Subject: Vehicle for laser surveys of vine canopies

We survey vine canopies for growers and need a small 4x4 utility vehicle with a spinning laser scanner. Our own scanner trolley is too slow and stops in mud. We need five vehicles a year.

The rows are 2.5 m apart, the headlands 5 m deep and the slopes up to 15 %, often wet. A driver and passenger (1,800 N together on the seat) and 200 kg of gear in the load bed must go anywhere in them. We scan at 5 to 6 km/h for eight hours without refuelling, and drive between blocks at 40 km/h. The vehicle must turn into the next row but one in a single sweep.

For our trailer and shed it may be 3.0 m long, 1.6 m wide, 2.2 m high and 750 kg with fluids but without people or gear. Keep 120 mm clear of the ground, even with the suspension pressed down. We need protection if it rolls over, lap belts to SAE J386 and a place for a 50 mm tow ball.

The scanner type is settled: 3.7 kg, 24 V, 22 W, a 190° fan at 100 scans a second, 40 m reach. It is held by four M6 threads in its back, 110 by 116 mm apart. The fan must turn without end about the direction of travel, 30 times a minute, and we must know its angle. Outside the season, two people with hand tools should be able to take scanner and electronics off as one unit. One button must stop the engine and everything that spins, but keep the computer alive so that no data is lost.

One person must be able to reach engine and drive for service without lifting gear.

We can pay 40,000 euros a vehicle, without scanner and cameras. The builder is a steel fabricator with a small machine shop. He has no body presses, and five sets a year will not pay for casting patterns or injection moulds.

**Design reasoning**

**What the rows ask for**

I start with the worst climb. The vehicle at 660 kg, two people and 200 kg of gear make about 1,040 kg, or 10.2 kN. A 15 % slope takes 1.5 kN and firm ground about 0.3 kN more. On tyres of 305 mm radius that is 1.8 kN x 0.305 m = 550 N m at the wheels together. I design the drive for 700 N m continuous and 900 N m peak.

The rows set the steering. With a wheelbase of 1,800 mm and locks of 40° inside and 34.5° outside, the centre line turns on a radius of about 2.4 m. A half-turn then shifts the vehicle 4.8 m, which suits two rows of 2.5 m. The outer front corner sweeps about 3.7 m, inside the 5 m headland.

**Where the scanner can see the vines**

The obvious place for the scanner is above the roof. With its lead it sweeps a circle of about 153 mm radius, and the roof stands at about 1,915 mm. Even with no gap between them the top would reach 2.22 m, over the limit. On the bonnet it would look into the cab. I put it behind the cab, with its axis 1,712 mm up, over the front of the load bed. There the fan looks to both sides and to the rear, clear of the cab, and at 6 km/h the vehicle moves only 1.7 m in each half-turn of the fan.

The head stands on a box that holds the electronics, and the box is screwed to a 5 mm aluminium back plate. Four pairs of milled clamp halves hold the plate to the 38 mm tubes of the roll frame, so eight M8 screws release the whole unit. Nothing is drilled into the roll frame for it.

**Keeping the angle true**

A motor on the spin axis would be simplest, but the scanner's power and Ethernet have to pass there. I set the motor aside and drive a hollow spindle by a toothed belt. Its 25 mm bore takes the lead to a slip ring. The gearhead's 33:1 and pulleys of 24 and 72 teeth give 99:1, so 30 rpm needs 2,970 rpm at the motor. If the scanner's mass lies 30 mm off the axis, it asks 3.7 kg x 9.81 x 0.03 = 1.1 N m; the drive is rated at 3 N m.

Backlash matters more than torque. One degree in the gearhead is a third of a degree at the spindle, or 0.23 m at 40 m reach. I therefore read the angle on the spindle itself, with a 16-bit ring encoder: one step is 4 mm at 40 m. Two 40 x 68 x 15 bearings, 70 mm apart, carry the overhung scanner. The nose bearing sees little more than 100 N at rest, so the bore chooses the bearing, not the load. The spindle is turned from stainless steel, its housing from aluminium.

**Driving at a walking pace**

A rubber-belt variator is cheap, but it slips and heats at a steady 5 km/h and holds back poorly downhill. I take a hydrostatic unit behind an 11.8 kW petrol twin. Two spur stages, 58/17 and 59/20, reduce by 10.1:1. At 3,600 rpm and full stroke the wheels turn at 358 rpm, which is 41 km/h.

The last pair is module 3 and 40 mm wide. At 900 N m its teeth carry 900 / 0.0885 = 10.2 kN. I estimate 260 MPa at the root and 1,000 MPa on the flank, so gears and shafts are hardened 42CrMo4. The case is two halves milled from 6061: a casting would be lighter on material, but its pattern would never pay at five a year. Engine, hydrostatic unit, differentials, brakes, steering rack, dampers and front struts are bought.

For the rear suspension I compare independent arms with a swinging cradle. Arms keep the moving mass low but need two more jointed half-shafts and four arms with their pivots. The cradle carries engine, transaxle and axle together on two pivots 800 mm ahead of the axle, with plain shafts to the wheels. It swings 3.6° each way, so the axle moves 50 mm up and down. The price target decides for the cradle. The penalty is a heavy moving mass and a harder ride. Six-leaf springs carry it, and an 80 x 40 x 3 tube under both cradle rails resists twist when one wheel rises.

**A frame from saw, laser and bender**

The frame is box tube, mostly S355 in 50 x 50 x 3 and 40 x 40 x 2.5, cut straight or mitred and welded, with laser-cut lugs. Most sheet parts are laser-cut and folded. The roll frame is bent 38 x 2.5 tube on 45 x 3 posts. Lap belts are anchored to the frame's cross member. The hitch plate is 10 mm thick, with a 22.5 mm hole for the ball's shank.

Bonnet, dash, arches and canopy could be glass fibre, but each would take hours of laying-up. I choose 3.5 mm ASA sheet, vacuum-formed over simple forms, which asks for draft, large radii and trimmed edges. Small covers are printed in PA12.

The bed tips 45° about pins at its rear. An empty bed of about 62 kg weighs 210 N m about them; the 1,300 N gas spring works on a lever of 109 mm and takes off 140 N m. That leaves about 120 N at the lifting handle. Once the bed is up, only this spring keeps it off whoever works beneath, and a spring can lose its gas. A hinged steel prop between frame and bed must be able to hold the bed alone, which at 45° weighs at most 210 x cos 45° = 150 N m about its pins. Where the prop is hinged, how it locks and where it lies with the bed down have to be worked out. As the bed rises, the headboard passes the electronics box and the camera leads under it with about 60 mm to spare. Two thumb screws free the seat over engine and battery.

**Power and leads**

The 12 V battery feeds the box through a 20 A fuse and a relay. A 150 W converter makes 24 V for computer with the sensors on its ports (46 W), network (6 W), scanner (22 W) and spin motor (50 W), 124 W together. The stop button has two poles: one cuts ignition and fuel pump, the other drops the relay for motor and scanner. The computer stays on. Most hoses and cables to the cradle cross near its pivots, where they bend least.

**Order of assembly**

Frame, cradle, bed and roll frame are welded and coated first. The front suspension goes on, then the complete power unit, with its leaf springs, slides in from behind and is bolted to pivots, shackles and dampers. Tank, controls, panels, seat, roll frame, bed and wheels follow. Head and box are built on a bench and clamped on, and the canopy goes on last.

**Check against the brief**

- Length 2.70 m of 3.0 m: met.
- Width 1.43 m over the carrying handles, and about 1.5 m with the wheels at full lock, of 1.6 m: met.
- Height 1.95 m of 2.2 m: met.
- Mass 660 kg: an estimate, to be weighed.
- Ground clearance 148 mm under the gear case, which rides with the wheels, and about 135 mm under the frame at full bump, both on tyres of full radius. Loaded tyres squash and may use up the last 15 mm: to be tested.
- 15 % slope: met on torque on firm ground, 550 of 700 N m. Soft ground and grip on wet grass are to be tested.
- 40 km/h: the gearing gives it; to be tested under load.
- Turning into the next row but one: the geometry gives 4.8 m for rows 5 m apart. That is little to spare, and the self-locking rear differential pushes the vehicle wide: to be tested.
- Eight hours: 3.5 kW on average burns about 15 l at 400 g/kWh, and the tank holds about 16 l. To be tested.
- 200 kg in the bed and 1,800 N on the seat: to be proved by a load test.
- Scanner at 30 rpm with its angle known: met. Its cradle has the four M6 screws 110 by 116 mm apart, as its threads ask: met.
- Stop button: met for engine, scanner and computer; missed for the radiator's fan, which can run on until the key is turned off. Its 7 A and the 4 A of ignition and pump are too much for a 10 A pole, so the fan must be fed through a relay whose coil hangs on the button's ignition pole. The relay's place and leads have to be worked out; whether the coolant then boils over after a hot stop has to be tested.
- Roll-over protection and tow hitch: to be tested. The belts are bought to SAE J386; whether their lugs on the cross member bear the standard's pull has to be worked out and tested.
- Removal as one unit: to be tried. The satellite receiver's and stop button's leads enter through a gland, so they must be unplugged inside the box.
- Service by one person: missed until the bed has its prop, as nobody may work beneath it on the gas spring alone. With the prop in, to be tried. A full bed adds over 700 N m and cannot be tipped by hand; it has to be unloaded first.
- Price: not costed; material, hours and bought units have to be added up against the 40,000 euros before release. The cradle, bought drive units, milled case, formed panels and straight tubes serve it.

Two spots need watching. I estimate 870 MPa in the shortest spring leaf at full bump, so it wants an endurance test. The head stands on the box's 3 mm top, and its shake on rough ground must be measured against the inertial unit on the plate.

The model that follows still lacks the bed's prop and the fan's relay. It can't be released to the builder until both are drawn in.

design.py (build123d, millimetres) builds the pieces and their assembly, and ends with product, the parts list, where each made piece names the folder of its shop programs. Part 1 of 8:

FILE: design.py
"""Vineyard canopy scanning vehicle: a 4x4 utility vehicle with a spinning laser scanner on its roll frame.

x points to the vehicle's right, y forward from the rear axle, z up from the ground. Body panels keep these vehicle lines as their origin.
"""
import copy
import functools
import re
from math import acos, atan2, copysign, cos, degrees, hypot, pi, radians, sin, sqrt, tan

from build123d import *


def polar(radius, angle, centre=(0, 0)):
    return centre[0] + radius * cos(radians(angle)), centre[1] + radius * sin(radians(angle))


def ring(pitch_circle, count, start=0, centre=(0, 0)):
    return [polar(pitch_circle / 2, start + 360 * k / count, centre) for k in range(count)]


def grid(us, vs):
    return [(u, v) for u in us for v in vs]


# Vehicle
SIDES = (1, -1)  # right, left
WHEELBASE, FRONT_X, REAR_X = 1800, 508, 520
AXLE_Z = 305  # also the tyres' radius
TUBE_CORNER, COPE_REACH = 1.5, 30  # outer radius of box tube, in walls; half the stroke of the tube notcher
HEAVY, LIGHT, SLIM, WIDE = (50, 50, 3), (40, 40, 2.5), (30, 30, 2), (80, 40, 3)  # box tubes: width, height, wall
PILOT, PANEL_HOLE = 3.8, 5.5  # for the 4.8 tapping screws
EDGE_BREAK = 0.3  # on cut edges that a hand meets: tumbled, chamfered on the machine, or brushed by hand before welding and coating

# Body panels; a corner of a forming shape is (u, v, radius, draft)
PANEL_WALL, PANEL_GAP, RUN_OFF, ARCH_SLOPE = 3.5, 0.5, 20, 12
REAR_ARCH_X, REAR_ARCH_FACE, REAR_ARCH_TOP, REAR_ARCH_FOOT = 548, 695, 752, 372
REAR_ARCH = [(-370, 300, 40, 5), (612, 300, 40, 6), (545, 470, 200, 6), (325, REAR_ARCH_TOP, 190, ARCH_SLOPE), (-205, REAR_ARCH_TOP, 400, ARCH_SLOPE), (-350, 732, 40, 42)]
REAR_ARCH_CUT = [(-620, 696), (-400, 696, 300), (-240, 684, 300), (175, 676, 190), (440, 345), (440, 280), (-620, 280)]
REAR_ARCH_FIX = [(4, -310), (3, -120), (3, 100), (1, 570)]  # the wall after this corner, and y; the last holds the tail
FRONT_ARCH_X, FRONT_ARCH_FACE, FRONT_ARCH_TOP, FRONT_ARCH_FOOT = 582, 660, 730, 348
FRONT_ARCH = [(1225, 290, 40, 5), (1870, 290, 40, 62), (1850, FRONT_ARCH_TOP, 50, ARCH_SLOPE), (1640, FRONT_ARCH_TOP, 200, ARCH_SLOPE), (1500, 680, 150, 8)]
FRONT_ARCH_CUT = [(1345, 280), (2150, 280), (2150, 642), (1550, 642, 220), (1372, 340)]
FRONT_ARCH_FIX = [(2, 1706), (2, 1790), (4, 1350)]
ARCH_SCREW, ARCH_HOLE, ARCH_TAB, PANEL_WASHER = 32, 7, 3, (5.3, 20, 1.5)  # the screw stands so far from the inner edge, in a hole that lets the panel grow
DASH_Y, BULKHEAD_Y = 1410, 1560
DASH = [(-536, 828, 45, 5), (536, 828, 45, 4), (536, 1088, 130, 6), (230, 1148, 700, 6), (-230, 1148, 700, 6), (-536, 1088, 130, 4)]
GLOVE_BOX, GLOVE_DEPTH = [(165, 972, 18, 0), (478, 972, 18, 0), (478, 1046, 50, 0), (225, 1082, 26, 0)], 120
BROW, BROW_HIGH, BROW_ENDS = (8, 20), 9, ((130, 945), (500, 890))  # the ridge round the glove box: how far its edges lie from the opening, and the line where it ends
DASH_TRAY, TRAY_DEPTH = [(-130, 1092, 11, 0), (200, 1092, 11, 0), (200, 1117, 11, 0), (-130, 1117, 11, 0)], 50
COLUMN_WINDOW, SHAFT_SLOT = [(-345, 925), (-255, 925), (-255, 1088), (-345, 1088)], [(-430, 40), (-195, 40), (-195, 190), (-430, 190)]
UNDER_DASH, NOTCH_R = Pos(0, DASH_Y, DASH[0][1]) * Rot(-DASH[0][3], 0, 0), 12
DASH_FIX, SHROUD_FIX = [(-460, 900), (60, 900), (460, 900)], [(-377, 990), (-223, 990)]
DASH_FITTINGS = {"meter": (40, 1030), "key": (-40, 920), "stop": (-140, 920)}
LEVER_AT, LEVER_SCREWS = (-95, 1030), (-42, 42)
FUSE_AT, FUSE_BODY, FUSE_SCREWS = (-90, 876), (64, 24), [(44, 0), (-44, 0)]
FUSE_WINDOW = [(FUSE_AT[0] + i * (FUSE_BODY[0] / 2 + 1), FUSE_AT[1] + j * (FUSE_BODY[1] / 2 + 1)) for i, j in ((-1, -1), (1, -1), (1, 1), (-1, 1))]
COWL_X, COWL_FACE, COWL_PLAY = 550, 571, 0.1
COWL = [(1445, 835, 30, 10), (1570, 742, 30, 10), (1745, 742, 16, 10), (1640, 910, 300, 10), (1500, 1052, 60, 10), (1435, 1052, 30, 10)]
COWL_FIX = [(1604, 766), (1620, 812)]
DECK_Z, BONNET_R = 732, 60
NOSE_Y, NOSE_LEAN = 2110, 12
BONNET = [((547, 1700, DECK_Z), (1, 0, 0.06)), ((547, 1880, DECK_Z), (0.9, 0.42, 0.12)), ((547, 1600, 1010), (0.45, 0.54, 1)),
          ((0, 1560, 1135), (0, 0.3, 1)), ((0, 1850, 1040), (0, 0.62, 1)), ((0, NOSE_Y, DECK_Z), (0, 1, tan(radians(NOSE_LEAN))))]  # facets: a point, the normal
NOSE = Pos(0, NOSE_Y, DECK_Z) * Rot(NOSE_LEAN, 0, 0)
HEADLAMP_X, HEADLAMP_Z, HEADLAMP_SCREW = 235, 62, 88
NOSE_WINDOWS = [[(x - w, HEADLAMP_Z - 28), (x + w, HEADLAMP_Z - 28), (x + w, HEADLAMP_Z + 28), (x - w, HEADLAMP_Z + 28)] for x, w in ((HEADLAMP_X, 76), (-HEADLAMP_X, 76), (0, 75))]
# Where the bonnet is held: the foot of each bracket, y pointing out of the bonnet, and the lean of the wall there
BONNET_FIX, BONNET_SCREW = {
    "nose": ([Pos(s * 110, NOSE_Y, DECK_Z) for s in SIDES], NOSE_LEAN),
    "side": ([Pos(s * BONNET[0][0][0], 1790, DECK_Z) * Rot(0, 0, -s * 90) for s in SIDES], degrees(atan2(BONNET[0][1][2], 1))),
    "top": ([Pos(s * 120, BULKHEAD_Y, BONNET[3][0][2]) * Rot(90, 0, 0) * Rot(0, 180, 0) for s in SIDES], degrees(atan2(BONNET[3][1][1], 1))),
}, 30
BONNET_HOLES = [foot * Rot(lean, 0, 0) * Pos(0, 0, BONNET_SCREW) * Rot(-90, 0, 0) for feet, lean in BONNET_FIX.values() for foot in feet]
CANOPY = [(425, 1640), (522, 1908, 220), (1090, 1894, 600), (1420, 1720), (1450, 1640)]  # on the centre line
CANOPY_X, CANOPY_CROWN, CANOPY_EDGE, CANOPY_FRONT = 642, 7000, 1714, 1275
CANOPY_RIB = [(-330, -16), (-255, 10), (255, 10), (330, -16)]  # x, height over the centre line
CANOPY_ARCH, SKIRT_LEAN = [(528, -24), (592, 92, 90), (880, 82, 900), (1310, 31), (1310, -24)], 4  # y, height over the edge
SKIRTS = [Pos(s * CANOPY_X, 0, CANOPY_EDGE) * Rot(0, -s * SKIRT_LEAN, 0) for s in SIDES]
CANOPY_FIX, GNSS_AT, CANOPY_PLUGS = grid((490, -490), (720, 1090)), (200, 720), grid([352], (482, 490, 514))
GNSS_LEAD = [(275, 715), (350, 705), (420, 685), *grid([450], (640, 600, 560, 525, 495, 475, 460))]  # over the canopy and down its rear slope
ROUTED = 10  # least inside radius of routed openings

# Wheels; in a wheel's own frame x points outward from its middle
FRONT_TYRE, REAR_TYRE, RIM_R, RIM_HALF = 228, 276, 152, 89  # 24 x 9-12 and 24 x 11-12 on 12 x 7 rims
TREAD_PITCHES, TREAD_DEPTH, BEAD_R = 32, 9, 149  # the beads stretch onto the rim
STUDS, WHEEL_FACE, KNURL_HOLE = ring(110, 4, 45), 30, 13  # four M12 x 1.25 studs on a 110 circle
RIM_T, RIM_WELL, VALVE_HOLE = 3, ((50, 141), (66, RIM_R)), 11.5  # the well's outer flank has the hole for a TR413 snap-in valve
WELL_FLANK = Vector(RIM_WELL[1]) - Vector(RIM_WELL[0])
VALVE = Plane(Vector(RIM_WELL[0]) + WELL_FLANK / 2, z_dir=(WELL_FLANK.Y, -WELL_FLANK.X, 0)).location
NUT_CONE = [(-3.5, 9.5 - 3.5 * tan(radians(30))), (0, 9.5)]  # 60 degree seats centre the wheel

# Chassis
KEEL_X, KEEL_Z, KEEL_REAR, KEEL_FRONT = 130, 265, 850, 2080
FLOOR_Z, FLOOR_T, FLOOR_X = 340, 2, 578
BEARER_YS, BEARER_X = (875, 1205, 1340), 612
BEAM_Z = 690  # top of the main cross member, underside of upper rails and dash beam
TOE_ANGLE, TOE_XS = 55, (-550, 0, 550)
TOE_LENGTH = (BEAM_Z - FLOOR_Z) / sin(radians(TOE_ANGLE))
TOE_Y = BULKHEAD_Y - TOE_LENGTH * cos(radians(TOE_ANGLE))
TOE = Pos(0, TOE_Y, FLOOR_Z) * Rot(TOE_ANGLE, 0, 0)  # under the toe board, y up its slope
PEDAL_X, PEDAL_UP, PEDAL_SCREWS, PEDAL_WAY, HARNESS_WAY = -215, 70, grid((-45, 45), (-5, 95)), 60, (-60, 900)
PEDAL_FIX, PEDAL_WAYS = [(PEDAL_X + u, PEDAL_UP + v) for u, v in PEDAL_SCREWS], [(PEDAL_X, PEDAL_UP + PEDAL_WAY)]
# The brake pedal hangs from the bulkhead. 5:1 into a 19 mm cylinder and four 30 mm pistons: 360 N give 0.5 g, and the pads close in 30 of its 125 mm
BRAKE_X, BRAKE_Z, BRAKE_REACH, BRAKE_ARM, BRAKE_CRANK, BRAKE_PIN, BRAKE_THROW = -380, 835, 60, 325, 28, 65, 22
BRAKE = Pos(BRAKE_X, BULKHEAD_Y - BRAKE_REACH, BRAKE_Z)  # on the pedal's pivot
CYLINDER_BORE, CYLINDER_D, CYLINDER_FLANGE, PISTON, ROD_BALL, MOUNT_T, PEDAL_PLATE = 19, 30, 8, (66, 126), (75, -BRAKE_PIN), 5, 4
CYLINDER_SCREWS, BRAKE_SCREWS, BRAKE_PORTS = grid((29, -29), [-BRAKE_PIN]), grid((29, -29), [45]), (118, 168)  # ports: rear circuit, front circuit
ROD_EYE, PISTON_STROKE = polar(BRAKE_PIN, -90 - BRAKE_THROW / 2), 2 * BRAKE_PIN * sin(radians(BRAKE_THROW / 2))
ROD_THREAD = (36, 50)  # where the push rod is screwed into its clevis, from the pin; it sets the pedal's free play
SEAT_RAIL_X, SEAT_X, SEAT_FRONT, SEAT_DEPTH, SEAT_FIX = 320, 546, 990, 440, [(300, 670), (-300, 670)]
RAIL_X, RAIL_Z, RAIL_TIES = 245, 715, (-310, 170)
RAIL_STUB, RAIL_STUB_Z = (80, 30, 3), RAIL_Z + 5
RAIL_STRUT = (KEEL_REAR, FLOOR_Z - 28), (RAIL_TIES[1], RAIL_STUB_Z - RAIL_STUB[1] / 2)  # from over the cradle's pivot up to the rail
RAIL_STRUT_SLOPE = degrees(atan2(RAIL_STRUT[0][1] - RAIL_STRUT[1][1], RAIL_STRUT[0][0] - RAIL_STRUT[1][0]))
BELT_AT, REEL_X, BUCKLE_X, BUCKLE_LEAN = (525, 722), 470, 70, 15
PARKING_Y, PARKING_SCREWS, PARKING_WAY, PARKING_REST, PARKING_THROW = 1065, [(0, -45), (0, 90)], 45, 45, 30
DRIVE_LEVER_AT, RELAY_AT = (-110, 570), (730, 640)
BED_PIVOT_Y, BED_STOP, BED_TILT = -400, 36, 45  # mitred blocks on the rails' ends, their slopes BED_STOP from the pivot, stop the tipped bed
RAIL_TAIL, STOP_BAR = 25, (50, 25)  # the rails end so far behind the pivot; the open tailgate clears the blocks by 20 mm
PAD_Y = 330
TOWER_POST_Y, STRUT_EYE_W, TOWER_PLAY = 1900, 25, 1.2  # the play takes up weld scatter and coat; the bolt then draws the towers' tips onto the eye's sleeve
TOWER_GAP = STRUT_EYE_W + TOWER_PLAY
LUG_T, BUSH_GAP, SLEEVE_HOLE, CRUSH_HOLE = 6, 52, 36, 18.2
LUG_PLAY = 0.5  # between welded pivot lugs, for scatter and coat; the bolt then draws them onto the spacer
LUG_GAP = BUSH_GAP + LUG_PLAY
GUARD_X, GUARD_Y, GUARD_ZS = 180, 2150, (715, 575)
RADIATOR_Y, BOTTLE_Y, BOTTLE_HIGH, BOTTLE_SCREWS = 2040, 1915, 110, [(68, 0), (-68, 0)]
TANK_AT, TANK, BATTERY_AT, BATTERY = (448, 765), (180, 380, 280), (-452, 722), (130, 196, 152)
STRAP_FOOT, TANK_STRAP_AT, SEAT_T, SEAT_LIP = 18, (410, TANK_AT[1]), 2, 20
# The tank is filled from outside, through the seat base's front. Its bay is walled off, drained, and vented under the floor
FILLER_X, FILLER_SLOPE, TANK_SHOULDER, FILLER_UP, FILLER_D, FILLER_LENGTH = 28, 30, 193, 44, 44, 125  # the neck enters a facet that starts at the shoulder
FILLER_SCREWS, FILLER_FLANGE = grid((33, -33), (22, -22)), 3
PUMP_AT, PUMP_SCREWS, PUMP_FLANGE, PUMP_GASKET, TANK_INSERT = (28, 50), ring(68, 6), (84, 4), (2, 1.6), 8  # the gasket, free and squeezed
SHIELD_X, SHIELD_T, SHIELD_WAY, VENT_AT, TANK_DRAINS, DRAIN_D = SEAT_RAIL_X + 25, 1.5, (940, 645), (520, 972), [(480, 972), (520, 555)], 12

# Roll frame and guards; a bent tube is its path, diameter, wall and bend radius
POST_X, POST_Y, POST_TOP, POST_D, POST_BOLTS = 600, 490, 1290, 45, (1215, 1262)
BACK_RAIL_ZS, BACK_FIX_XS, BACK_RAIL_HOLES = (1168, 830), (400, -400), (300, 450)
HOOP = [(0, POST_Y, 1190), (0, POST_Y, 1850), (0, 1215, 1790), (0, 1545, 1350), (0, 1652, 768)], 38, 2.5, 180
HOOP_FOOT_BOLTS, FOOT_SLEEVE, FOOT_WASHER = (22, 62), (18, 3.5), (10.5, 20, 2)  # from the front end; the welded crush sleeves' diameter and wall
POST_WALL, SPIGOT_SLEEVE, SADDLE_T = 3, (16, 34), 3  # tapped sleeves are welded across the hoop's spigot
POST_PLAY = (POST_D - HOOP[1]) / 2 - POST_WALL  # the bolts draw the spigot hard against the post's rear wall, so the post stands so far ahead of it
SILL = [(0, 499, 616), (0, 756, 359), (0, 1245, 359)], 38, 2.5, 100
HIP_GUARD = [(0, POST_Y + POST_PLAY, 915), (0, 815, 915), (0, 885, 640), (0, 640, 475)], 32, 2, 100
GRAB_HANDLE = [(0, 1287, 1694), (0, 1130, 1672), (0, 1215, 1530), (0, 1401, 1542)], 20, 2, 45
GUARD_WING = [(0, 0, GUARD_ZS[0]), (330, 0, GUARD_ZS[0]), (330, 0, GUARD_ZS[1]), (0, 0, GUARD_ZS[1])], 32, 2, 70

# Bed and tailgate
BED_X, BED_REAR, BED_FRONT, BED_UNDER, BED_TOP = 516, -465, 395, 801, 1093
BED_LENGTH, BED_MID, BED_DEPTH = BED_FRONT - BED_REAR, (BED_FRONT + BED_REAR) / 2, BED_TOP - BED_UNDER
SKIN_FACE, SKIN_T = 30, 1.2
SIDE_SKIN = [(2, -14), (SKIN_FACE, -14), (SKIN_FACE, 212), (16, 238), (16, BED_DEPTH - 30)]
RECESS_AT, RECESS, RECESS_R, RECESS_DEPTH = (25, 106), (710, 84), 18, 3  # the panel pressed into each side skin: its middle, and its floor's length and height
HEADBOARD_RIM = [(-490, 0, 272), (-385, 0, 344), (385, 0, 344), (490, 0, 272)], 22, 2, 120
HEADBOARD_BEAD = [(-455, 0, 235), (-350, 0, 304), (350, 0, 304), (455, 0, 235)], 12, 0, 100
LIFT_HANDLE, HANDLE_AT = ([(0, -90, 0), (59, -90, 0), (59, 90, 0), (0, 90, 0)], 10, 0, 15), (170, 9)
HANDLES = [Pos(s * BED_X, HANDLE_AT[0], BED_UNDER + HANDLE_AT[1]) * Rot(0, 0, 90 - 90 * s) for s in SIDES]
GATE = Pos(0, BED_REAR - 17, BED_UNDER - 13)  # on the hinge line
GATE_X, GATE_TOP = 522, 312
GATE_SKIN = [(-14, GATE_TOP - 30), (-14, 205), (-38, 125), (-38, -17), (0, -17)]
LATCH_Y, LATCH_Z, LATCH_THROW, LATCH_SCREWS = -26, 255, 13, [(-14, 18), (-14, -18)]
BED_LATCH, KEEPER_HOLE = Pos(-GATE_X, BED_FRONT + 14, 830) * Rot(0, 0, 180), 10
STAY_TOP, STAY_END, STAY_ANGLE = (0, LATCH_Z), (-27, 216), 233  # y and z from the hinge line; the way of the taut stay
GAS_FOOT, GAS_TOP, GAS_STROKE = (-260, 650), (100, BED_UNDER - 20), 120
GAS_LENGTH = hypot(GAS_TOP[0] - GAS_FOOT[0], GAS_TOP[1] - GAS_FOOT[1])
GAS_SPRING = Pos(0, *GAS_FOOT) * Rot(-degrees(atan2(GAS_TOP[0] - GAS_FOOT[0], GAS_TOP[1] - GAS_FOOT[1])), 0, 0)
TAIL_LAMP, TAIL_LAMP_SCREW, LAMP_BACK = (410, -426, 724), 72, 3

# Hubs and brakes, the same at all four corners
CARRIER_D, REGISTER_PLAY, CARRIER_FACE, BEARING_END, HUB_NOSE, AXLE_END = 112, 0.12, -40, -3, 36, 66
CARRIER_SCREWS, CALLIPER_SCREWS = ring(92, 4, 45), [(100, 24), (100, -24)]
DRIVE_SQUARE = 22

# Front suspension and steering; heights on the kingpin count from the outer CV joint
KINGPIN_IN, KINGPIN_LEAN, CASTER = 90, 14, 3  # 16 mm of trail
STEER_POSE, STEER_LIFT = 27, 8
FRONT = Pos(0, WHEELBASE, AXLE_Z + STEER_LIFT) * Rot(CASTER, 0, 0)  # arms, struts and their lugs are all raked by the caster
KNUCKLE_T, KNUCKLE_TOP, KNUCKLE_FOOT, BALL_REACH = 10, 70, -75, 22
STEERING_ARM, TIE_BALL = (-15, -115), KNUCKLE_TOP - BALL_REACH
SOCKET_HIGH, SOCKET_BORE, SOCKET_EARS, SOCKET_SLIT, PINCH_SCREWS = 48, 40, 14, 3, [(-34, 17), (-34, 38)]
SPRING_FOOT, SPRING_FITTED, STRUT_NECK, STRUT_EYE, STRUT_TRAVEL, STRUT_BEARING = 300, 188, 375, 520, 50, (70, 95, 6)
SPRING_WIRE, SPRING_D, SPRING_COILS, SPRING_FREE, SPRING_TOP = 9, 88, 7, 241, SPRING_FOOT + SPRING_FITTED  # 19 N/mm, 1,020 N as fitted; shot-peened, for 640 MPa at full bump
BUMP_FREE = 25  # the rubber takes the last 25 mm of the stroke, and adds about 2,500 N
ARM_PIVOT, ARM_BUSHES, BALL_JOINT_SCREWS = (185, -85), (100, -100), (-46, -70)
ARM_WAIST = (165, 55, 100)  # along the arm, half width, radius: room for rim and tyre at full lock and bump
HOSE_ON_FRAME, HOSE_ON_STRUT = [(185, 1876, 540), (200, 1868, 460), (265, 1845, 460)], [(-85, 32, 235), (-17, 17, 235), (-17, 17, 150), (-34, 65, 110)]  # each front brake hose
ARM_LUG_YS, TOWER_YS = [y + k * (LUG_GAP + LUG_T) / 2 for y, k in grid(ARM_BUSHES, SIDES)], [k * (TOWER_GAP + LUG_T) / 2 for k in SIDES]
# Lock 40 degrees inside, 34.5 outside. Over the struts' whole stroke the toe changes by 0.5 degrees, and the rack stops 9 mm short of the tie rods' dead centre
RACK_Y, RACK_Z, RACK_HALF, RACK_CASE, RACK_TRAVEL, STEERING_TURNS = 1688, 351, 145, 52, 66, 2.5
RACK_BRIDGE, RACK_FEET = (60, 30, 3), grid((35, -35), (14, -14))
RACK_D, RACK_NECK, TIE_ROD_D, GAITER_CUFF, GAITER_FOLDS, GAITER_RS, GAITER_WALL = 42, 14, 14, (48, 60), 14, (21, 28), 2  # the cuff counts from the inner ball
RACK_SEAT = KEEL_Z + 25 + RACK_BRIDGE[1]
JOINT_AT, COLUMN_RAKE = (-300, 1425, 954), 40
PINION_AT = (-35, *polar(19, COLUMN_RAKE, (RACK_Y, RACK_Z)))  # ahead of the rack: a left turn pushes rack and trailing arms to the right
COLUMN_FOOT, COLUMN_TOP, WHEEL_HUB, WHEEL_CORE, WHEEL_LEDGE, WHEEL_RIM = 55, 145, (148.2, 188), 36, 6, 233
BRACKET_HALF, BRACKET_T, BRACKET_SEAT, GUSSET_T = 32, 8, polar(97, 90 + COLUMN_RAKE), 4
YOKE_PIN, PINION_REACH, SLIP_END, SLIP_FLATS = 38, 100, 65, 13
FRONT_DIFF_Z, INNER_CV_X, SKID_Z, FRONT_AXLE_FEET = 337, 160, 205, grid((60, -60), (30, -30))

# Rear cradle and springs
CRADLE_X, CRADLE_Z, CRADLE_PIVOT_Y, CRADLE_SWING = 300, 250, 800, 3.6
CRADLE_REAR, BOW_Z, HITCH_BEAM = -120, 528, (30, 60, 3)  # the beam lies flush with the posts' backs, clear of the gear case
CROSS_TUBE_Y = CRADLE_PIVOT_Y - 90  # the tube under both rails that keeps the cradle from twisting as the body rolls
BOW = [(20 - CRADLE_X, 0, 0), (-215, 0, 0), (0, -80, -8), (215, 0, 0), (CRADLE_X - 20, 0, 0)], 28, 2, 90
# The swinging cradle bends the rear eye three times as far as the front one, so the rear half is the longer.
# 60 N/mm a side at the axle; at full bump the main leaf sees 620 MPa and the short one 870
LEAF_Y, LEAF_Z, LEAF_W, LEAF_TS, LEAF_EYE = 158, 560, 50, (4, 5, 5, 5, 5, 5), 17.5
SHACKLE_R = 18  # the front shackles swing toward the main cross member in bump, the rear ones toward the rail tie in droop
ENDS = (1, -1)  # front, rear
LEAF_ARMS = {1: (10, 45, 80, 115, 150, 188), -1: (40, 102, 165, 227, 290, 355)}
LEAF_RISE, LEAF_SET = {1: 4.6, -1: 2.5}, {1: 2, -1: 3.5}  # the eyes stand level; the unladen vehicle flattens the leaves by LEAF_SET degrees
LEAF_FLAT, LEAF_BEND, LEAF_WRAP = 60, 200, 290
MAIN_LEAF, LEAF_PACK = len(LEAF_TS) - 1, sum(LEAF_TS)
CLIP_LEAF, CLIP_BACK, CLIP_HALF, CLIP_T, CLIP_PEG, CLIP_SPACER = 2, 14, 25.5, 2.5, 6, 9  # rebound clips, pegged so far from the tips of this leaf
CLIP_BOLT = sum(LEAF_TS[CLIP_LEAF:]) + CLIP_SPACER / 2 + 0.3
LEAF_CLAMP, BUFFER_Y, BUFFER_HIGH = grid((33, -33), (30, -30)), -22, 65  # the buffer takes the last third of the bump travel
SADDLE_BOLTS, DAMPER_Y = (110, -110), 255  # saddle and rail meet on blasted faces, masked from the coat
ENGINE_AT, ENGINE_FEET, BELL_SCREWS = (-105, 300, 410), grid((115, -115), (115, 300)), ring(214, 4, 45)
BELL_PILOT = 146  # centres the pump's flange in the flywheel housing
SILENCER_X, SILENCER_FEET = 208, (430, 600)
TAIL_PIPE = (39, 87)  # its mouth, from the silencer's foot: it blows through the window between V brace, post and hitch beam
THROTTLE_AT, QUADRANT_D = (25, 140, 146), 44  # the throttle's quadrant, on the engine
OIL_TANK_AT, OIL_TANK, OIL_TANK_FEET, OIL_LANE = (75, 300), (106, 140, 250), grid((35, -35), (50, -50)), 195
COOLER_HALF, COOLER_Y, COOLER_ZS = 120, 42, (70, 290)  # the oil cooler, ahead of the radiator's core
COOLER_STRAPS = (COOLER_ZS[0] + 15, COOLER_ZS[1] - 15)
COOLER_SCREWS, COOLER_PORT = grid((153, -153), COOLER_STRAPS), (-25, 245)

# Transaxle, in its own frame on the axle line
GEARBOX_X, CASE_INSIDE, CASE_WALL, CASE_SEAT, CASE_FACE, CASE_FLANGE = 60, 55, 10, 70, 83, 12
AXLE_SEAL, STUB_SEAL, SPIGOT, SPIGOT_PLAY = 52, 47, 5, 0.04  # the seals' bores run right through, and centre what is bolted to the case
STUB_D, STUB_SQUARE, STUB_END = 24, 19, -CASE_FACE - 40
AXLE_SCREWS = ring(92, 8)  # of each axle tube's flange, class 12.9
CASE_RIBS, AXLE_BAR, THRUST_RING = (115, 150, 185, 220), 40, 12
DOWEL_D, DOWEL_DEPTH, DOWEL_FLOAT = 6, 9, 0.5  # both dowels are pressed into the left half; the right half takes one in a reamed hole, and the other in a slot that points at it
FINAL, FIRST, BACKLASH = (3, 20, 59), (2.5, 17, 58), 0.15  # module, pinion, wheel
PINION_FACE, RING_FACE = (-52, -8), (-50, -10)  # of the final pair: at 900 N m, 1,000 MPa on the flank and 260 at the root
INPUT_ANGLE, DIFF_X, JOURNAL = 70, -14, 25.01  # journals 25 k5
LARGE_SEAT, SMALL_SEAT = 67.98, 51.98  # 68 N7, 52 N7
END_FLOAT = 0.4  # of the countershaft between the ribs of its roller bearings
RING_SCREWS, RING_DOWELS, RING_DOWEL_D, RING_DOWEL_SLIP, RING_FLANGE = ring(120, 8, 22.5), ring(120, 2), 8, 8.1, 140  # the dowels are pressed into the flange, and slip into the wheel
HYDROSTATIC_RATIO = 4  # at the stroke used for scanning; 1 at full stroke

# Sensor box
PLATE_Y, PLATE_T = 435, 5
BOX_X, BOX_Y, BOX_FOOT, BOX_TOP, BOX_T, BOX_LIP, LID_T = 405, 302, 1405, 1613, 3, 27, 2
BOX_MID, SCREW_INSET = (BOX_FOOT + BOX_TOP) / 2, 17
LID_TOP, LID_FOOT, LID_SIDES = grid(range(-390, 391, 130), [BOX_TOP - SCREW_INSET]), grid((390, -390), [BOX_FOOT + SCREW_INSET]), grid((390, -390), [BOX_MID])
GASKET_T, LID_GAP = 1.5, 1.2  # free and squeezed
LID_RETURN, LID_UNDER = 34, grid((-195, 0, 195), [BOX_Y + 20])  # the lid folds under the box, and is screwed there too
GLAND_WAYS, TWIN_WAYS = ring(4.6, 3, 90), [(-2.3, 0), (2.3, 0)]  # one hole in the seal for each 3 mm lead
BOX_FIX_XS = (-360, -100, 100, 360)  # the box is bedded on the plate in sealant, which is left undrawn
CLAMP_ZS, CLAMP_HALF, CLAMP_SCREW, CLAMP_FIX, LINER_T = (1617, 1450), 42, 36, [(-40, 20), (-40, -20)], 1.5
PLUGS, MAST_AT, STICK_AT, GLAND_AT = [(170, 365), (232, 365), (282, 365), (332, 365)], (118, 400), (335, 1428), (378, 1550)
PLUG_SHELLS = (25, 22, 19, 28)  # motor, scanner, encoder, battery feed: no lead fits another's socket
STAND_AT, LEAD_WAY, STAND_FEET = (-328, 345), (-328, 410), [(50, 32), (-50, 32)]
CAMERA_XS, CAMERA_Z, SIDE_CAMERA, STAND_TOP, CAMERA_SCREWS = (32, -32), 40, (-48, 138), 182, (9, -9)
ELECTRONICS = {"computer": (-275, 190, 130, 62), "switch": (-105, 80, 100, 32), "driver": (130, 44, 80, 26), "converter": (262, 150, 98, 38)}  # x, width, height, depth
BOARD_X, BOARD, BOARD_T, BOARD_HOLES, BOARD_STAND = 22, (120, 90), 1.6, grid((54, -54), (39, -39)), 12
BOARD_PLUGS = {"supply": (36, -36), "driver": (48, -16), "stop": (48, 18), "scanner": (34, 36), "switch": (-40, 24), "computer": (-40, -24)}
IMU_Z, IMU_SCREWS = 1670, [(27, 0), (-27, 0)]

# Spinning head: x and z count from the spin axis, y is the vehicle's
HEAD_Z, HEAD_ROLL = 1712, -15
HEAD = Pos(0, 0, HEAD_Z)
SPUN = HEAD * Rot(0, HEAD_ROLL, 0)
BASE_T, BASE_BOLTS, UPRIGHT_SCREW_XS = 8, grid((-112, 64), (324, 366)), (-70, -15, 35)
SCANNER_BACK, FLANGE_Y, HOUSING_Y, HEAD_BEARINGS, UPRIGHT_Y, BELT_Y, ENCODER_Y, NUT_Y, COVER_Y = 262, 274, 288, (298, 368), (386, 394), (398, 407), 409, 417, 432
UPRIGHT_OUTLINE = [(-104, BOX_TOP + BASE_T - HEAD_Z), (62, BOX_TOP + BASE_T - HEAD_Z), (62, 54, 14), (-104, 54, 14)]
HOUSING_SCREWS, FLANGE_SCREWS, SCANNER_SCREWS = ring(80, 4, 45), ring(70, 6, 30), grid((55, -55), (58, -58))
COVER_SCREWS, READER_SCREWS, SLIP_RING_SCREWS = grid((-94, 52), (44, -78)), [(46, 17), (46, -17)], ring(36, 3, 90)
MOTOR_AT, GEARHEAD_RATIO, PULLEY_TEETH, BELT_PITCH = (-70, -20), 33, (72, 24), 3
PULLEY_FLANGES, PULLEY_FLANGE_T, ENCODER_STEP = (74, 28), 1, 1.5  # the encoder's track and head stand so far clear of the large flange
MOTOR_SCREWS = ring(35, 4, 45, MOTOR_AT)
MIRROR_Y, ENCODER_WAY, REST_Y, REST_SCREW_XS = 184, (10, -72), (314, 332), (-20, 20)
BASE_SCREWS = grid(UPRIGHT_SCREW_XS, [sum(UPRIGHT_Y) / 2]) + grid(REST_SCREW_XS, [sum(REST_Y) / 2])

# ---- Modelling features: each works on the part that is being built ----
CUT, KEEP = Mode.SUBTRACT, Mode.INTERSECT
RIGHT, LEFT, FORE, AFT, UP, DOWN = (1, 0, 0), (-1, 0, 0), (0, 1, 0), (0, -1, 0), (0, 0, 1), (0, 0, -1)
HOME = Location()


def spot(axis, u, v, w):
    """The point at w along the axis, and at u, v on the two other axes in the order x, y, z."""
    return Vector({"x": (w, u, v), "y": (u, w, v), "z": (u, v, w)}[axis])


def both(half):
    """An outline that is symmetric about u = 0, from its right half."""
    return [*half, *[(-u, *rest) for u, *rest in reversed(half) if u]]


def rounded(points, radii, closed=True):
    """Straight lines through the points, with an arc of the given radius in each corner."""
    stops = []
    for k, (p, r) in enumerate(zip(points, radii)):
        if not r or not closed and k in (0, len(points) - 1):
            stops.append((p, None, p))
            continue
        a, b = (points[k - 1] - p).normalized(), (points[(k + 1) % len(points)] - p).normalized()
        half = acos(a.dot(b)) / 2
        stops.append((p + a * (r / tan(half)), p + (a + b).normalized() * (r / sin(half) - r), p + b * (r / tan(half))))
    edges = []
    for k, (start, middle, end) in enumerate(stops):
        if middle is not None:
            edges.append(Edge.make_three_point_arc(start, middle, end))
        following = stops[(k + 1) % len(stops)][0]
        if (closed or k < len(stops) - 1) and (following - end).length > 1e-6:
            edges.append(Edge.make_line(end, following))
    return Wire(edges)


def sketch(axis, w, corners, r=0):
    """A face across the axis at w; a corner is (u, v), or (u, v, its own radius)."""
    return Face(rounded([spot(axis, c[0], c[1], w) for c in corners], [c[2] if len(c) > 2 else r for c in corners]))


def pad(axis, start, end, corners, r=0, mode=Mode.ADD, at=HOME):
    way = (at * Pos(spot(axis, 0, 0, end - start))).position - at.position
    extrude(at * sketch(axis, start, corners, r), way.length, way.normalized(), mode=mode)


def block(x0, x1, y0, y1, z0, z1, r=0, axis="z", mode=Mode.ADD, at=HOME):
    """A box between these faces, its edges along the axis rounded by r."""
    w, (u0, u1), (v0, v1) = {"x": ((x0, x1), (y0, y1), (z0, z1)), "y": ((y0, y1), (x0, x1), (z0, z1)), "z": ((z0, z1), (x0, x1), (y0, y1))}[axis]
    pad(axis, *w, [(u0, v0), (u1, v0), (u1, v1), (u0, v1)], r, mode, at)


def boss(axis, start, end, d, centres=((0, 0),), mode=Mode.ADD, at=HOME):
    way = spot(axis, 0, 0, end - start)
    add([at * Solid.make_cylinder(d / 2, way.length, Plane(spot(axis, u, v, start), z_dir=way)) for u, v in centres], mode=mode)


def holes(axis, start, end, d, centres=((0, 0),), at=HOME):
    boss(axis, start, end, d, centres, CUT, at)


def wrap(axis, start, end, circles, mode=Mode.ADD, at=HOME):
    """A pad whose outline is a band drawn tight round the circles (u, v, radius), listed anticlockwise."""
    pairs = list(zip(circles, [*circles[1:], circles[0]]))
    normals = [degrees(atan2(b[1] - a[1], b[0] - a[0]) - acos((a[2] - b[2]) / hypot(b[0] - a[0], b[1] - a[1]))) for a, b in pairs]
    on = lambda circle, angle: spot(axis, *polar(circle[2], angle, circle), start)
    edges = []
    for k, (a, b) in enumerate(pairs):
        first, turn = normals[k - 1], (normals[k] - normals[k - 1]) % 360
        edges += [Edge.make_three_point_arc(on(a, first), on(a, first + turn / 2), on(a, normals[k])), Edge.make_line(on(a, normals[k]), on(b, normals[k]))]
    way = (at * Pos(spot(axis, 0, 0, end - start))).position - at.position
    extrude(at * Face(Wire(edges)), way.length, way.normalized(), mode=mode)


def revolved(axis, profile, mode=Mode.ADD, at=HOME):
    """The profile, (along, radius) or (along, radius, corner radius), turned about the axis."""
    face = Face(rounded([spot(axis, p[1], 0, p[0]) for p in profile], [p[2] if len(p) > 2 else 0 for p in profile]))
    revolve(at * face, Axis((0, 0, 0), spot(axis, 0, 0, 1)).located(at), mode=mode)


def turned(axis, start, outside, inside=(), edge=0.5, at=HOME):
    """A stepped round: each step is (diameter, where it ends). Every outer corner has a lead-in chamfer."""
    def steps(rows):
        return [Vector(w, d / 2) for (d, end), begin in zip(rows, [start, *(row[1] for row in rows)]) for w in (begin, end)]
    points, profile = steps(outside) + steps(inside or [(0, outside[-1][1])])[::-1], []
    for k, p in enumerate(points):
        a, b = points[k - 1] - p, points[(k + 1) % len(points)] - p
        broken = edge and p.Y and a.cross(b).Z > 0 and min(a.length, b.length) > 2 * edge
        profile += [p + a.normalized() * edge, p + b.normalized() * edge] if broken else [p]
    revolved(axis, [(p.X, p.Y) for p in profile], at=at)


def box_tube(axis, start, end, w, h, wall):
    for inset, mode in ((0, Mode.ADD), (wall, CUT)):
        pad(axis, start, end, both([(w / 2 - inset, inset - h / 2), (w / 2 - inset, h / 2 - inset)]), TUBE_CORNER * wall - inset, mode)


def saw_off(point, normal):
    """Takes away all that lies beyond the plane."""
    split(bisect_by=Plane(point, z_dir=normal), keep=Keep.BOTTOM)


def fold(axis, start, end, line, t, r):
    """Bent sheet: the line is one of its faces, the metal lies to its left, r is the inner radius."""
    points = [Vector(u, v) for u, v in line]
    lefts = [Vector(a.Y - b.Y, b.X - a.X).normalized() for a, b in zip(points, points[1:])]
    near, far = [], []
    for k, p in enumerate(points):
        a, b = lefts[max(k - 1, 0)], lefts[min(k, len(lefts) - 1)]
        q, turn = p + (a + b) * (t / (1 + a.dot(b))), a.cross(b).Z
        near.append((p.X, p.Y, (r + t * (turn > 0)) * (a is not b)))
        far.append((q.X, q.Y, (r + t * (turn < 0)) * (a is not b)))
    pad(axis, start, end, near + far[::-1])


def pipe(path, d, wall, r):
    """Round tube (rod, without a wall) bent along the path at the centre-line radius r."""
    points = [Vector(p) for p in path]
    end = Plane(points[0], z_dir=points[1] - points[0])
    bore = [Wire.make_circle(d / 2 - wall, end)] if wall else []
    sweep(Face(Wire.make_circle(d / 2, end), bore), rounded(points, [r] * len(points), closed=False))


def cope(point, along, d):
    """Saddles a tube's end onto the tube of diameter d that runs through the point."""
    holes("z", -COPE_REACH, COPE_REACH, d, at=facing(point, along))


def drafted(axis, face, back, corners, edge_r, inset=0):
    """A forming shape: a flat face whose walls spread toward back. A corner is (u, v, radius, draft of the wall after it), anticlockwise."""
    count, way, levels = len(corners), 1 if back > face else -1, []
    for w in (face + way * inset, back):
        walls = []
        for a, b in zip(corners, [*corners[1:], corners[0]]):
            n = Vector(b[1] - a[1], a[0] - b[0]).normalized()
            walls.append((n, n.dot(Vector(a[0], a[1])) + abs(w - face) * tan(radians(a[3])) - inset / cos(radians(a[3]))))
        meets = [(*walls[k - 1], *walls[k]) for k in range(count)]
        levels.append([spot(axis, (c * n.Y - d * m.Y) / m.cross(n).Z, (d * m.X - c * n.X) / m.cross(n).Z, w) for m, c, n, d in meets])
    top, foot = levels
    shape = Solid(Shell([Face(Wire.make_polygon(p)) for p in (top, foot, *([top[k - 1], top[k], foot[k], foot[k - 1]] for k in range(count)))])).fix()
    for p, q, corner in zip(top, foot, corners):
        shape = shape.fillet(corner[2] - inset, [min(shape.edges(), key=lambda e: (e.center() - (p + q) / 2).length)])
    rim = shape.faces().sort_by(Axis((0, 0, 0), spot(axis, 0, 0, way)))[0].edges()
    return shape.fillet(edge_r - inset, rim)


def teeth(start, end, module, count):
    """Cuts involute teeth of 20 degrees round the x axis; one tooth points along +y."""
    pitch, pressure = module * count / 2, radians(20)
    base, root, tip = pitch * cos(pressure), pitch - 1.25 * module, pitch + 1.25 * module
    involute = lambda a: tan(a) - a
    half_gap = lambda r: degrees((pi * module / 2 + BACKLASH) / (2 * pitch) - involute(pressure) + involute(acos(min(base / r, 1))))
    low = max(base, root + 0.3 * module)
    radii = [low + (tip - low) * (k / 5) ** 1.5 for k in range(6)]
    on = lambda r, side: spot("x", *polar(r, 180 / count + side * half_gap(r)), start)
    edges = [Edge.make_line(on(r, 1), on(r, -1)) for r in (root, tip)]
    for side in SIDES:
        edges += [Edge.make_line(on(root, side), on(low, side)), Edge.make_spline([on(r, side) for r in radii])]
    gap = Face(Wire(edges))
    extrude([Rot(360 * k / count, 0, 0) * gap for k in range(count)], end - start, RIGHT, mode=CUT)


def facing(point, way):
    """The place at the point whose z axis points this way."""
    return Plane(point, z_dir=way).location


def aimed(point, target):
    """The place at the point whose x axis runs to the target, as upright as it can stand."""
    x = (Vector(target) - Vector(point)).normalized()
    return Plane(point, x_dir=x, z_dir=Vector(UP) - x * x.Z).location


def outward(side):
    """Turns a right-hand piece over for the left side; its y still points forward."""
    return Rot(0, 90 - 90 * side, 0)


def about_face(side):
    """Turns a right-hand piece round for the left side; its z still points up."""
    return Rot(0, 0, 90 - 90 * side)


def mirrored(right_hand):
    with BuildPart() as part:
        add(right_hand)
        mirror(about=Plane.YZ, mode=Mode.REPLACE)
    return part.part


# ---- Standard parts ----
ACROSS_FLATS = {5: 8, 6: 10, 8: 13, 10: 16, 12: 18, 16: 24, 20: 30}


def hexagon(start, end, across_flats, mode=Mode.ADD):
    pad("z", start, end, ring(across_flats / cos(pi / 6), 6), mode=mode)


def hex_bolt(d, length):
    with BuildPart() as part:
        boss("z", -length, 0, d)
        hexagon(0, {6: 4, 8: 5.3, 10: 6.4, 12: 7.5}[d], ACROSS_FLATS[d])
    return part.part


def cap_screw(d, length):
    with BuildPart() as part:
        turned("z", -length, [(d, 0), ({3: 5.5, 4: 7, 5: 8.5, 6: 10, 8: 13, 10: 16}[d], d)], edge=0)
        hexagon(d / 2, d, {3: 2.5, 4: 3, 5: 4, 6: 5, 8: 6, 10: 8}[d], CUT)
    return part.part


def dome_screw(d, length, head, height):
    with BuildPart() as part:
        revolved("z", [(-length, 0), (-length, d / 2), (0, d / 2), (0, head / 2), (0.4 * height, head / 2), (height, 0.28 * head), (height, 0)])
        hexagon(height / 2, height, 0.6 * d, CUT)
    return part.part


def nut(d, height, collar=0):
    with BuildPart() as part:
        hexagon(0, height, ACROSS_FLATS[d])
        if collar:
            boss("z", height, height + collar, 0.9 * ACROSS_FLATS[d])
        holes("z", 0, height + collar, d)
    return part.part


def annulus(bore, outside, width):
    with BuildPart() as part:
        turned("z", 0, [(outside, width)], [(bore, width)], edge=0)
    return part.part


# ---- Body panels ----
@functools.cache
def rear_arch_form(inset):
    return drafted("x", REAR_ARCH_FACE, REAR_ARCH_X - RUN_OFF, REAR_ARCH, 22, inset)


@functools.cache
def front_arch_form(inset):
    return drafted("x", FRONT_ARCH_FACE, FRONT_ARCH_X - RUN_OFF, FRONT_ARCH, 22, inset)


@functools.cache
def cowl_form(inset):
    return drafted("x", COWL_FACE - COWL_PLAY, COWL_X - RUN_OFF / 2, COWL, 12, inset)


@functools.cache
def dash_form(inset):
    return drafted("y", DASH_Y, BULKHEAD_Y + RUN_OFF, DASH, 26, inset)


@functools.cache
def bonnet_form(inset):
    with BuildPart() as form:
        block(-700, 700, BULKHEAD_Y - RUN_OFF, 2300, DECK_Z - 2 * RUN_OFF, 1300)
        for (x, y, z), (i, j, k) in BONNET:
            for side in SIDES if x else (1,):
                normal = Vector(side * i, j, k).normalized()
                saw_off(Vector(side * x, y, z) - normal * BONNET_R, normal)
        offset(amount=BONNET_R - inset, kind=Kind.ARC)
    return form.part


@functools.cache
def canopy_form(inset):
    def section(x, proud):
        return Face(sketch("x", x, CANOPY).outer_wire().offset_2d(proud, Kind.INTERSECTION)) if proud else sketch("x", x, CANOPY)
    crown = Axis((0, 0, CANOPY[1][1] - CANOPY_CROWN), FORE)
    with BuildPart() as form:
        revolve(section(0, -inset).rotate(crown, -8), crown, 16)
        saw_off((0, 0, CANOPY_EDGE - 2 * RUN_OFF), DOWN)
        for side in SIDES:
            normal = Vector(side, 0, tan(radians(SKIRT_LEAN))).normalized()
            saw_off(Vector(side * CANOPY_X, 0, CANOPY_EDGE) - normal * inset, normal)
            skirt = form.faces().sort_by(Axis((0, 0, 0), (side, 0, 0)))[-1]
            fillet(skirt.edges().sort_by(Axis.Z)[1:], 26 - inset)
        loft([section(x - copysign(0.3 * inset, x), proud - inset) for x, proud in CANOPY_RIB], ruled=True)
        saw_off((0, 0, CANOPY_EDGE - RUN_OFF), DOWN)
    return form.part


def canopy_top(x, y):
    """The place on the canopy's outside above x, y, its z along the normal."""
    return facing(*max(canopy_form(0).solid().find_intersection_points(Axis((x, y, 0), UP)), key=lambda hit: hit[0].Z))


def arch_seat(corners, inner, face, wall, y, side):
    """Under one wall of an arch: the place of the bracket at its inner edge, and that of the screw."""
    (y0, z0, _, draft), (y1, z1, *_) = corners[wall], corners[(wall + 1) % len(corners)]
    normal = degrees(atan2(y0 - y1, z1 - z0))
    under = polar((face - inner) * tan(radians(draft)) - PANEL_WALL / cos(radians(draft)), normal, (y, z0 + (z1 - z0) * (y - y0) / (y1 - y0)))
    seat = Pos(side * inner, *under) * Rot(normal - 90, 0, 0) * about_face(side)
    return seat, seat * Rot(0, draft, 0) * Pos(ARCH_SCREW, 0, 0)


REAR_SEATS, REAR_HOLES = zip(*(arch_seat(REAR_ARCH, SEAT_X + 4, REAR_ARCH_FACE, *fix, s) for fix, s in grid(REAR_ARCH_FIX, SIDES)))
FRONT_SEATS, FRONT_HOLES = zip(*(arch_seat(FRONT_ARCH, FLOOR_X + 4, FRONT_ARCH_FACE, *fix, s) for fix, s in grid(FRONT_ARCH_FIX, SIDES)))
ARCH_HOLES = REAR_HOLES + FRONT_HOLES


def make_right_rear_arch():
    with BuildPart() as part:
        add(rear_arch_form(0))
        add(rear_arch_form(PANEL_WALL), mode=CUT)
        saw_off((REAR_ARCH_X, 0, 0), LEFT)
        saw_off((0, 0, REAR_ARCH_FOOT), DOWN)
        pad("x", REAR_ARCH_X - 1, REAR_ARCH_FACE + 1, REAR_ARCH_CUT, mode=CUT)
        for place in REAR_HOLES[::2]:
            holes("z", -1, PANEL_WALL + 1, ARCH_HOLE, at=place)
    return part.part


def make_left_rear_arch():
    return mirrored(make_right_rear_arch())


def make_right_front_arch():
    with BuildPart() as part:
        add(front_arch_form(0))
        add(front_arch_form(PANEL_WALL), mode=CUT)
        saw_off((FRONT_ARCH_X, 0, 0), LEFT)
        saw_off((0, 0, FRONT_ARCH_FOOT), DOWN)
        pad("x", FRONT_ARCH_X - 1, FRONT_ARCH_FACE + 1, FRONT_ARCH_CUT, mode=CUT)
        for place in FRONT_HOLES[::2]:
            holes("z", -1, PANEL_WALL + 1, ARCH_HOLE, at=place)
    return part.part


def make_left_front_arch():
    return mirrored(make_right_front_arch())


def make_dash():
    with BuildPart() as part:
        add(dash_form(0))
        add(dash_form(PANEL_WALL), mode=CUT)
        saw_off((0, BULKHEAD_Y - FLOOR_T - PANEL_GAP, 0), FORE)
        for window in (COLUMN_WINDOW, GLOVE_BOX, DASH_TRAY, FUSE_WINDOW):
            pad("y", DASH_Y - 1, DASH_Y + 10, window, ROUTED, CUT)
        pad("z", -50, 10, SHAFT_SLOT, NOTCH_R, CUT, UNDER_DASH)
        lever = [(LEVER_AT[0], LEVER_AT[1] + z) for z in LEVER_SCREWS]
        for d, centres in ((PANEL_HOLE, DASH_FIX + lever), (4, SHROUD_FIX), (20.5, [*DASH_FITTINGS.values(), LEVER_AT])):
            holes("y", DASH_Y - 1, DASH_Y + 10, d, centres)
        holes("y", -1, 10, PANEL_HOLE, FUSE_SCREWS, FUSE_BOX)
    return part.part

def dash_pocket(outline, depth, corner, lip):
    with BuildPart() as part:
        add(drafted("y", DASH_Y + depth, DASH_Y - 3, outline, corner, 0.5))
        extrude(Face(sketch("y", DASH_Y, outline).outer_wire().offset_2d(lip)), 3, AFT)
        add(drafted("y", DASH_Y + depth, DASH_Y - 4, outline, corner, 3), mode=CUT)
    return part.part


def make_glove_box():
    return dash_pocket(GLOVE_BOX, GLOVE_DEPTH, 12, 7)


def make_dash_brow():
    (x0, z0, *_), _, right, left = GLOVE_BOX
    foot = BROW_ENDS[1][1] - 40
    line = [(x0 + (left[0] - x0) * (foot - z0) / (left[1] - z0), foot), (right[0], foot), right, left]
    band = lambda y, by: Face(sketch("y", y, line).outer_wire().offset_2d(by))
    with BuildPart() as part:
        for edge, slope, mode in ((BROW[1], -3, Mode.ADD), (BROW[0], 3, CUT)):
            loft([band(DASH_Y, edge), band(DASH_Y - BROW_HIGH, edge + slope)], ruled=True, mode=mode)
        (u0, v0), (u1, v1) = BROW_ENDS
        saw_off((u0, DASH_Y, v0), (v1 - v0, u0 - u1, u0 - u1))
    return part.part


def make_dash_tray():
    return dash_pocket(DASH_TRAY, TRAY_DEPTH, 6, 5)


def make_right_cowl():
    with BuildPart() as part:
        add(cowl_form(0))
        add(cowl_form(PANEL_WALL), mode=CUT)
        saw_off((COWL_X, 0, 0), LEFT)
        holes("x", COWL_X, COWL_FACE, 6.6, COWL_FIX)
        holes("x", COWL_X, COWL_FACE, 12, FOOT_BOLTS)
    return part.part


def make_left_cowl():
    return mirrored(make_right_cowl())


def make_bonnet():
    with BuildPart() as part:
        add(bonnet_form(0))
        saw_off((0, BULKHEAD_Y + PANEL_GAP, 0), AFT)
        saw_off((0, 0, DECK_Z + PANEL_GAP), DOWN)
        add(bonnet_form(PANEL_WALL), mode=CUT)
        for window in NOSE_WINDOWS:
            pad("y", -10, 1, window, ROUTED, CUT, NOSE)
        for place in BONNET_HOLES:
            holes("z", -10, 1, ARCH_HOLE, at=place)
        holes("y", -10, 1, PANEL_HOLE, [(s * HEADLAMP_X + k * HEADLAMP_SCREW, HEADLAMP_Z) for s, k in grid(SIDES, SIDES)], NOSE)
    return part.part


def make_canopy():
    with BuildPart() as part:
        add(canopy_form(0))
        saw_off((0, 0, CANOPY_EDGE), DOWN)
        saw_off((0, CANOPY_FRONT, 0), FORE)
        add(canopy_form(PANEL_WALL), mode=CUT)
        for skirt in SKIRTS:
            pad("x", -40, 40, CANOPY_ARCH, mode=CUT, at=skirt)
        holes("z", CANOPY_EDGE, CANOPY_EDGE + 250, PANEL_HOLE, CANOPY_FIX)
        holes("z", -10, 1, 20.5, at=canopy_top(*GNSS_AT))
        for x, y in CANOPY_PLUGS:
            holes("z", -10, 1, PANEL_HOLE, at=canopy_top(x, y))
    return part.part


# ---- Wheels ----
def tyre(width):
    """A block-tread tyre: rows of chevrons between two rows of shoulder lugs, each with a three-cornered sipe."""
    half, step = width / 2, 2 * pi * AXLE_Z / TREAD_PITCHES
    def crown(depth):
        return [(half - depth / 3, 272 - depth / 2), (half - 9 - depth / 2, 287 - depth), (half - 27, 297 - depth), (0.54 * half, AXLE_Z - depth)]
    row = 0.135 * width
    with BuildPart() as pitch:
        for k in (-1.5, -0.5, 0.5, 1.5):
            lean = 0.3 * step * (1 if k in (-1.5, 0.5) else -1)
            x0, x1 = (k - 0.42) * row, (k + 0.42) * row
            pad("z", 250, 320, [(x0, -lean - 0.36 * step), (x1, lean - 0.36 * step), (x1, lean + 0.36 * step), (x0, -lean + 0.36 * step)])
        for side in SIDES:
            pad("z", 256, 320, [(side * 2.08 * row, 0), (side * 2.75 * row, -0.37 * step), (side * width, -0.3 * step), (side * width, 0.3 * step), (side * 2.75 * row, 0.37 * step)])
            pad("z", 256, 320, [(side * 2.55 * row, 0), (side * 3.2 * row, -0.15 * step), (side * 3.2 * row, 0.15 * step)], mode=CUT)
        revolved("x", both([(half, RIM_R), *crown(0)]), KEEP)
    with BuildPart() as part:
        revolved("x", both([(RIM_HALF, BEAD_R), (RIM_HALF, RIM_R + 17), (half - TREAD_DEPTH / 3, 205, 50), *crown(TREAD_DEPTH)]))
        add([Rot(360 * k / TREAD_PITCHES, 0, 0) * copy.deepcopy(lug) for k in range(TREAD_PITCHES) for lug in pitch.part.solids()])
        revolved("x", both([(RIM_HALF - 12, BEAD_R - 1), (RIM_HALF - 12, RIM_R + 22), (half - 14, 215), (half - 14, 258), (0.4 * half, 284)]), CUT)
    return part.part


def make_front_tyre():
    return tyre(FRONT_TYRE)


def make_rear_tyre():
    return tyre(REAR_TYRE)


def make_rim():
    with BuildPart() as part:
        face = WHEEL_FACE
        revolved("x", both([*RIM_WELL, (RIM_HALF, RIM_R), (RIM_HALF, 167), (96, 167), (96, 163), (92, 162), (92, 149), (67, 149), (51, 138)]))
        revolved("x", [(face, 30.25), (face, 78), (48, 94), (48, 122), (40, 139), (44, 139), (52, 123), (52, 92), (face + 4, 76), (face + 4, 30.25)])
        holes("x", 0, 60, 2 * NUT_CONE[0][1], STUDS)
        for y, z in STUDS:
            revolved("x", [(NUT_CONE[0][0], 0), *NUT_CONE, (0, 0)], CUT, Pos(face + 4, y, z))
        holes("x", 0, 60, 22, ring(216, 4))
        holes("z", -1, RIM_T + 1, VALVE_HOLE, at=VALVE)
    return part.part


def make_tyre_valve():
    """With its cap on; the rim's hole squeezes the neck between bulb and bead."""
    with BuildPart() as part:
        neck = VALVE_HOLE / 2 + 0.3
        revolved("z", [(-6, 0), (-6, 9, 3), (0, 9), (0, neck), (RIM_T + 0.3, neck), (RIM_T + 1, 7), (24, 4.5), (24, 5), (36, 5, 1.5), (36, 0)])
    return part.part


# ---- Chassis ----
def along(a, b, distance):
    return Vector(a) + (Vector(b) - Vector(a)).normalized() * distance


def roof_z(y):
    (_, y0, z0), (_, y1, z1) = HOOP[0][1:3]
    return z0 + (z1 - z0) * (y - y0) / (y1 - y0)


def strap_screws(at, size):
    return [(at[0], at[1] + k * (size[1] / 2 + STRAP_FOOT)) for k in SIDES]


def strap(size, gap, pinch=0):
    """A hat-shaped strap over a box of this size."""
    half, high = size[1] / 2, size[2] - pinch
    with BuildPart() as part:
        fold("x", -15, 15, [(-half - 30, 0), (-half - gap, 0), (-half - gap, high), (half + gap, high), (half + gap, 0), (half + 30, 0)], 2, 2)
        holes("z", 0, 2, PANEL_HOLE, strap_screws((0, 0), size))
    return part.part


FOOT_BOLTS = [(p.Y, p.Z) for p in (along(HOOP[0][-1], HOOP[0][-2], d) for d in HOOP_FOOT_BOLTS)]
ROOF_SLOPE = degrees(atan2(roof_z(1) - roof_z(0), 1))


def make_keel_rail():
    with BuildPart() as part:
        box_tube("y", 0, KEEL_FRONT - KEEL_REAR, *HEAVY)
        holes("z", 0, 25, 9, [(0, RADIATOR_Y - KEEL_REAR)])
        holes("z", -25, 0, 16, [(0, RADIATOR_Y - KEEL_REAR)])  # way for the screw and its key
    return part.part


def make_floor_bearer():
    with BuildPart() as part:
        box_tube("x", -BEARER_X, BEARER_X, *HEAVY)
        for side in SIDES:
            saw_off((side * BEARER_X, 0, 25), (side * cos(radians(55)), 0, -sin(radians(55))))
    return part.part


def make_nose_beam():
    with BuildPart() as part:
        box_tube("x", -GUARD_X - 30, GUARD_X + 30, *HEAVY)
        holes("y", -25, 25, CRUSH_HOLE, [(s * GUARD_X, 0) for s in SIDES])
    return part.part


def make_seat_post():
    with BuildPart() as part:
        box_tube("z", 0, BEAM_Z - 50 - FLOOR_Z, *HEAVY)
    return part.part


def make_seat_rail():
    with BuildPart() as part:
        box_tube("y", 0, BEARER_YS[0] - POST_Y, *HEAVY)
    return part.part
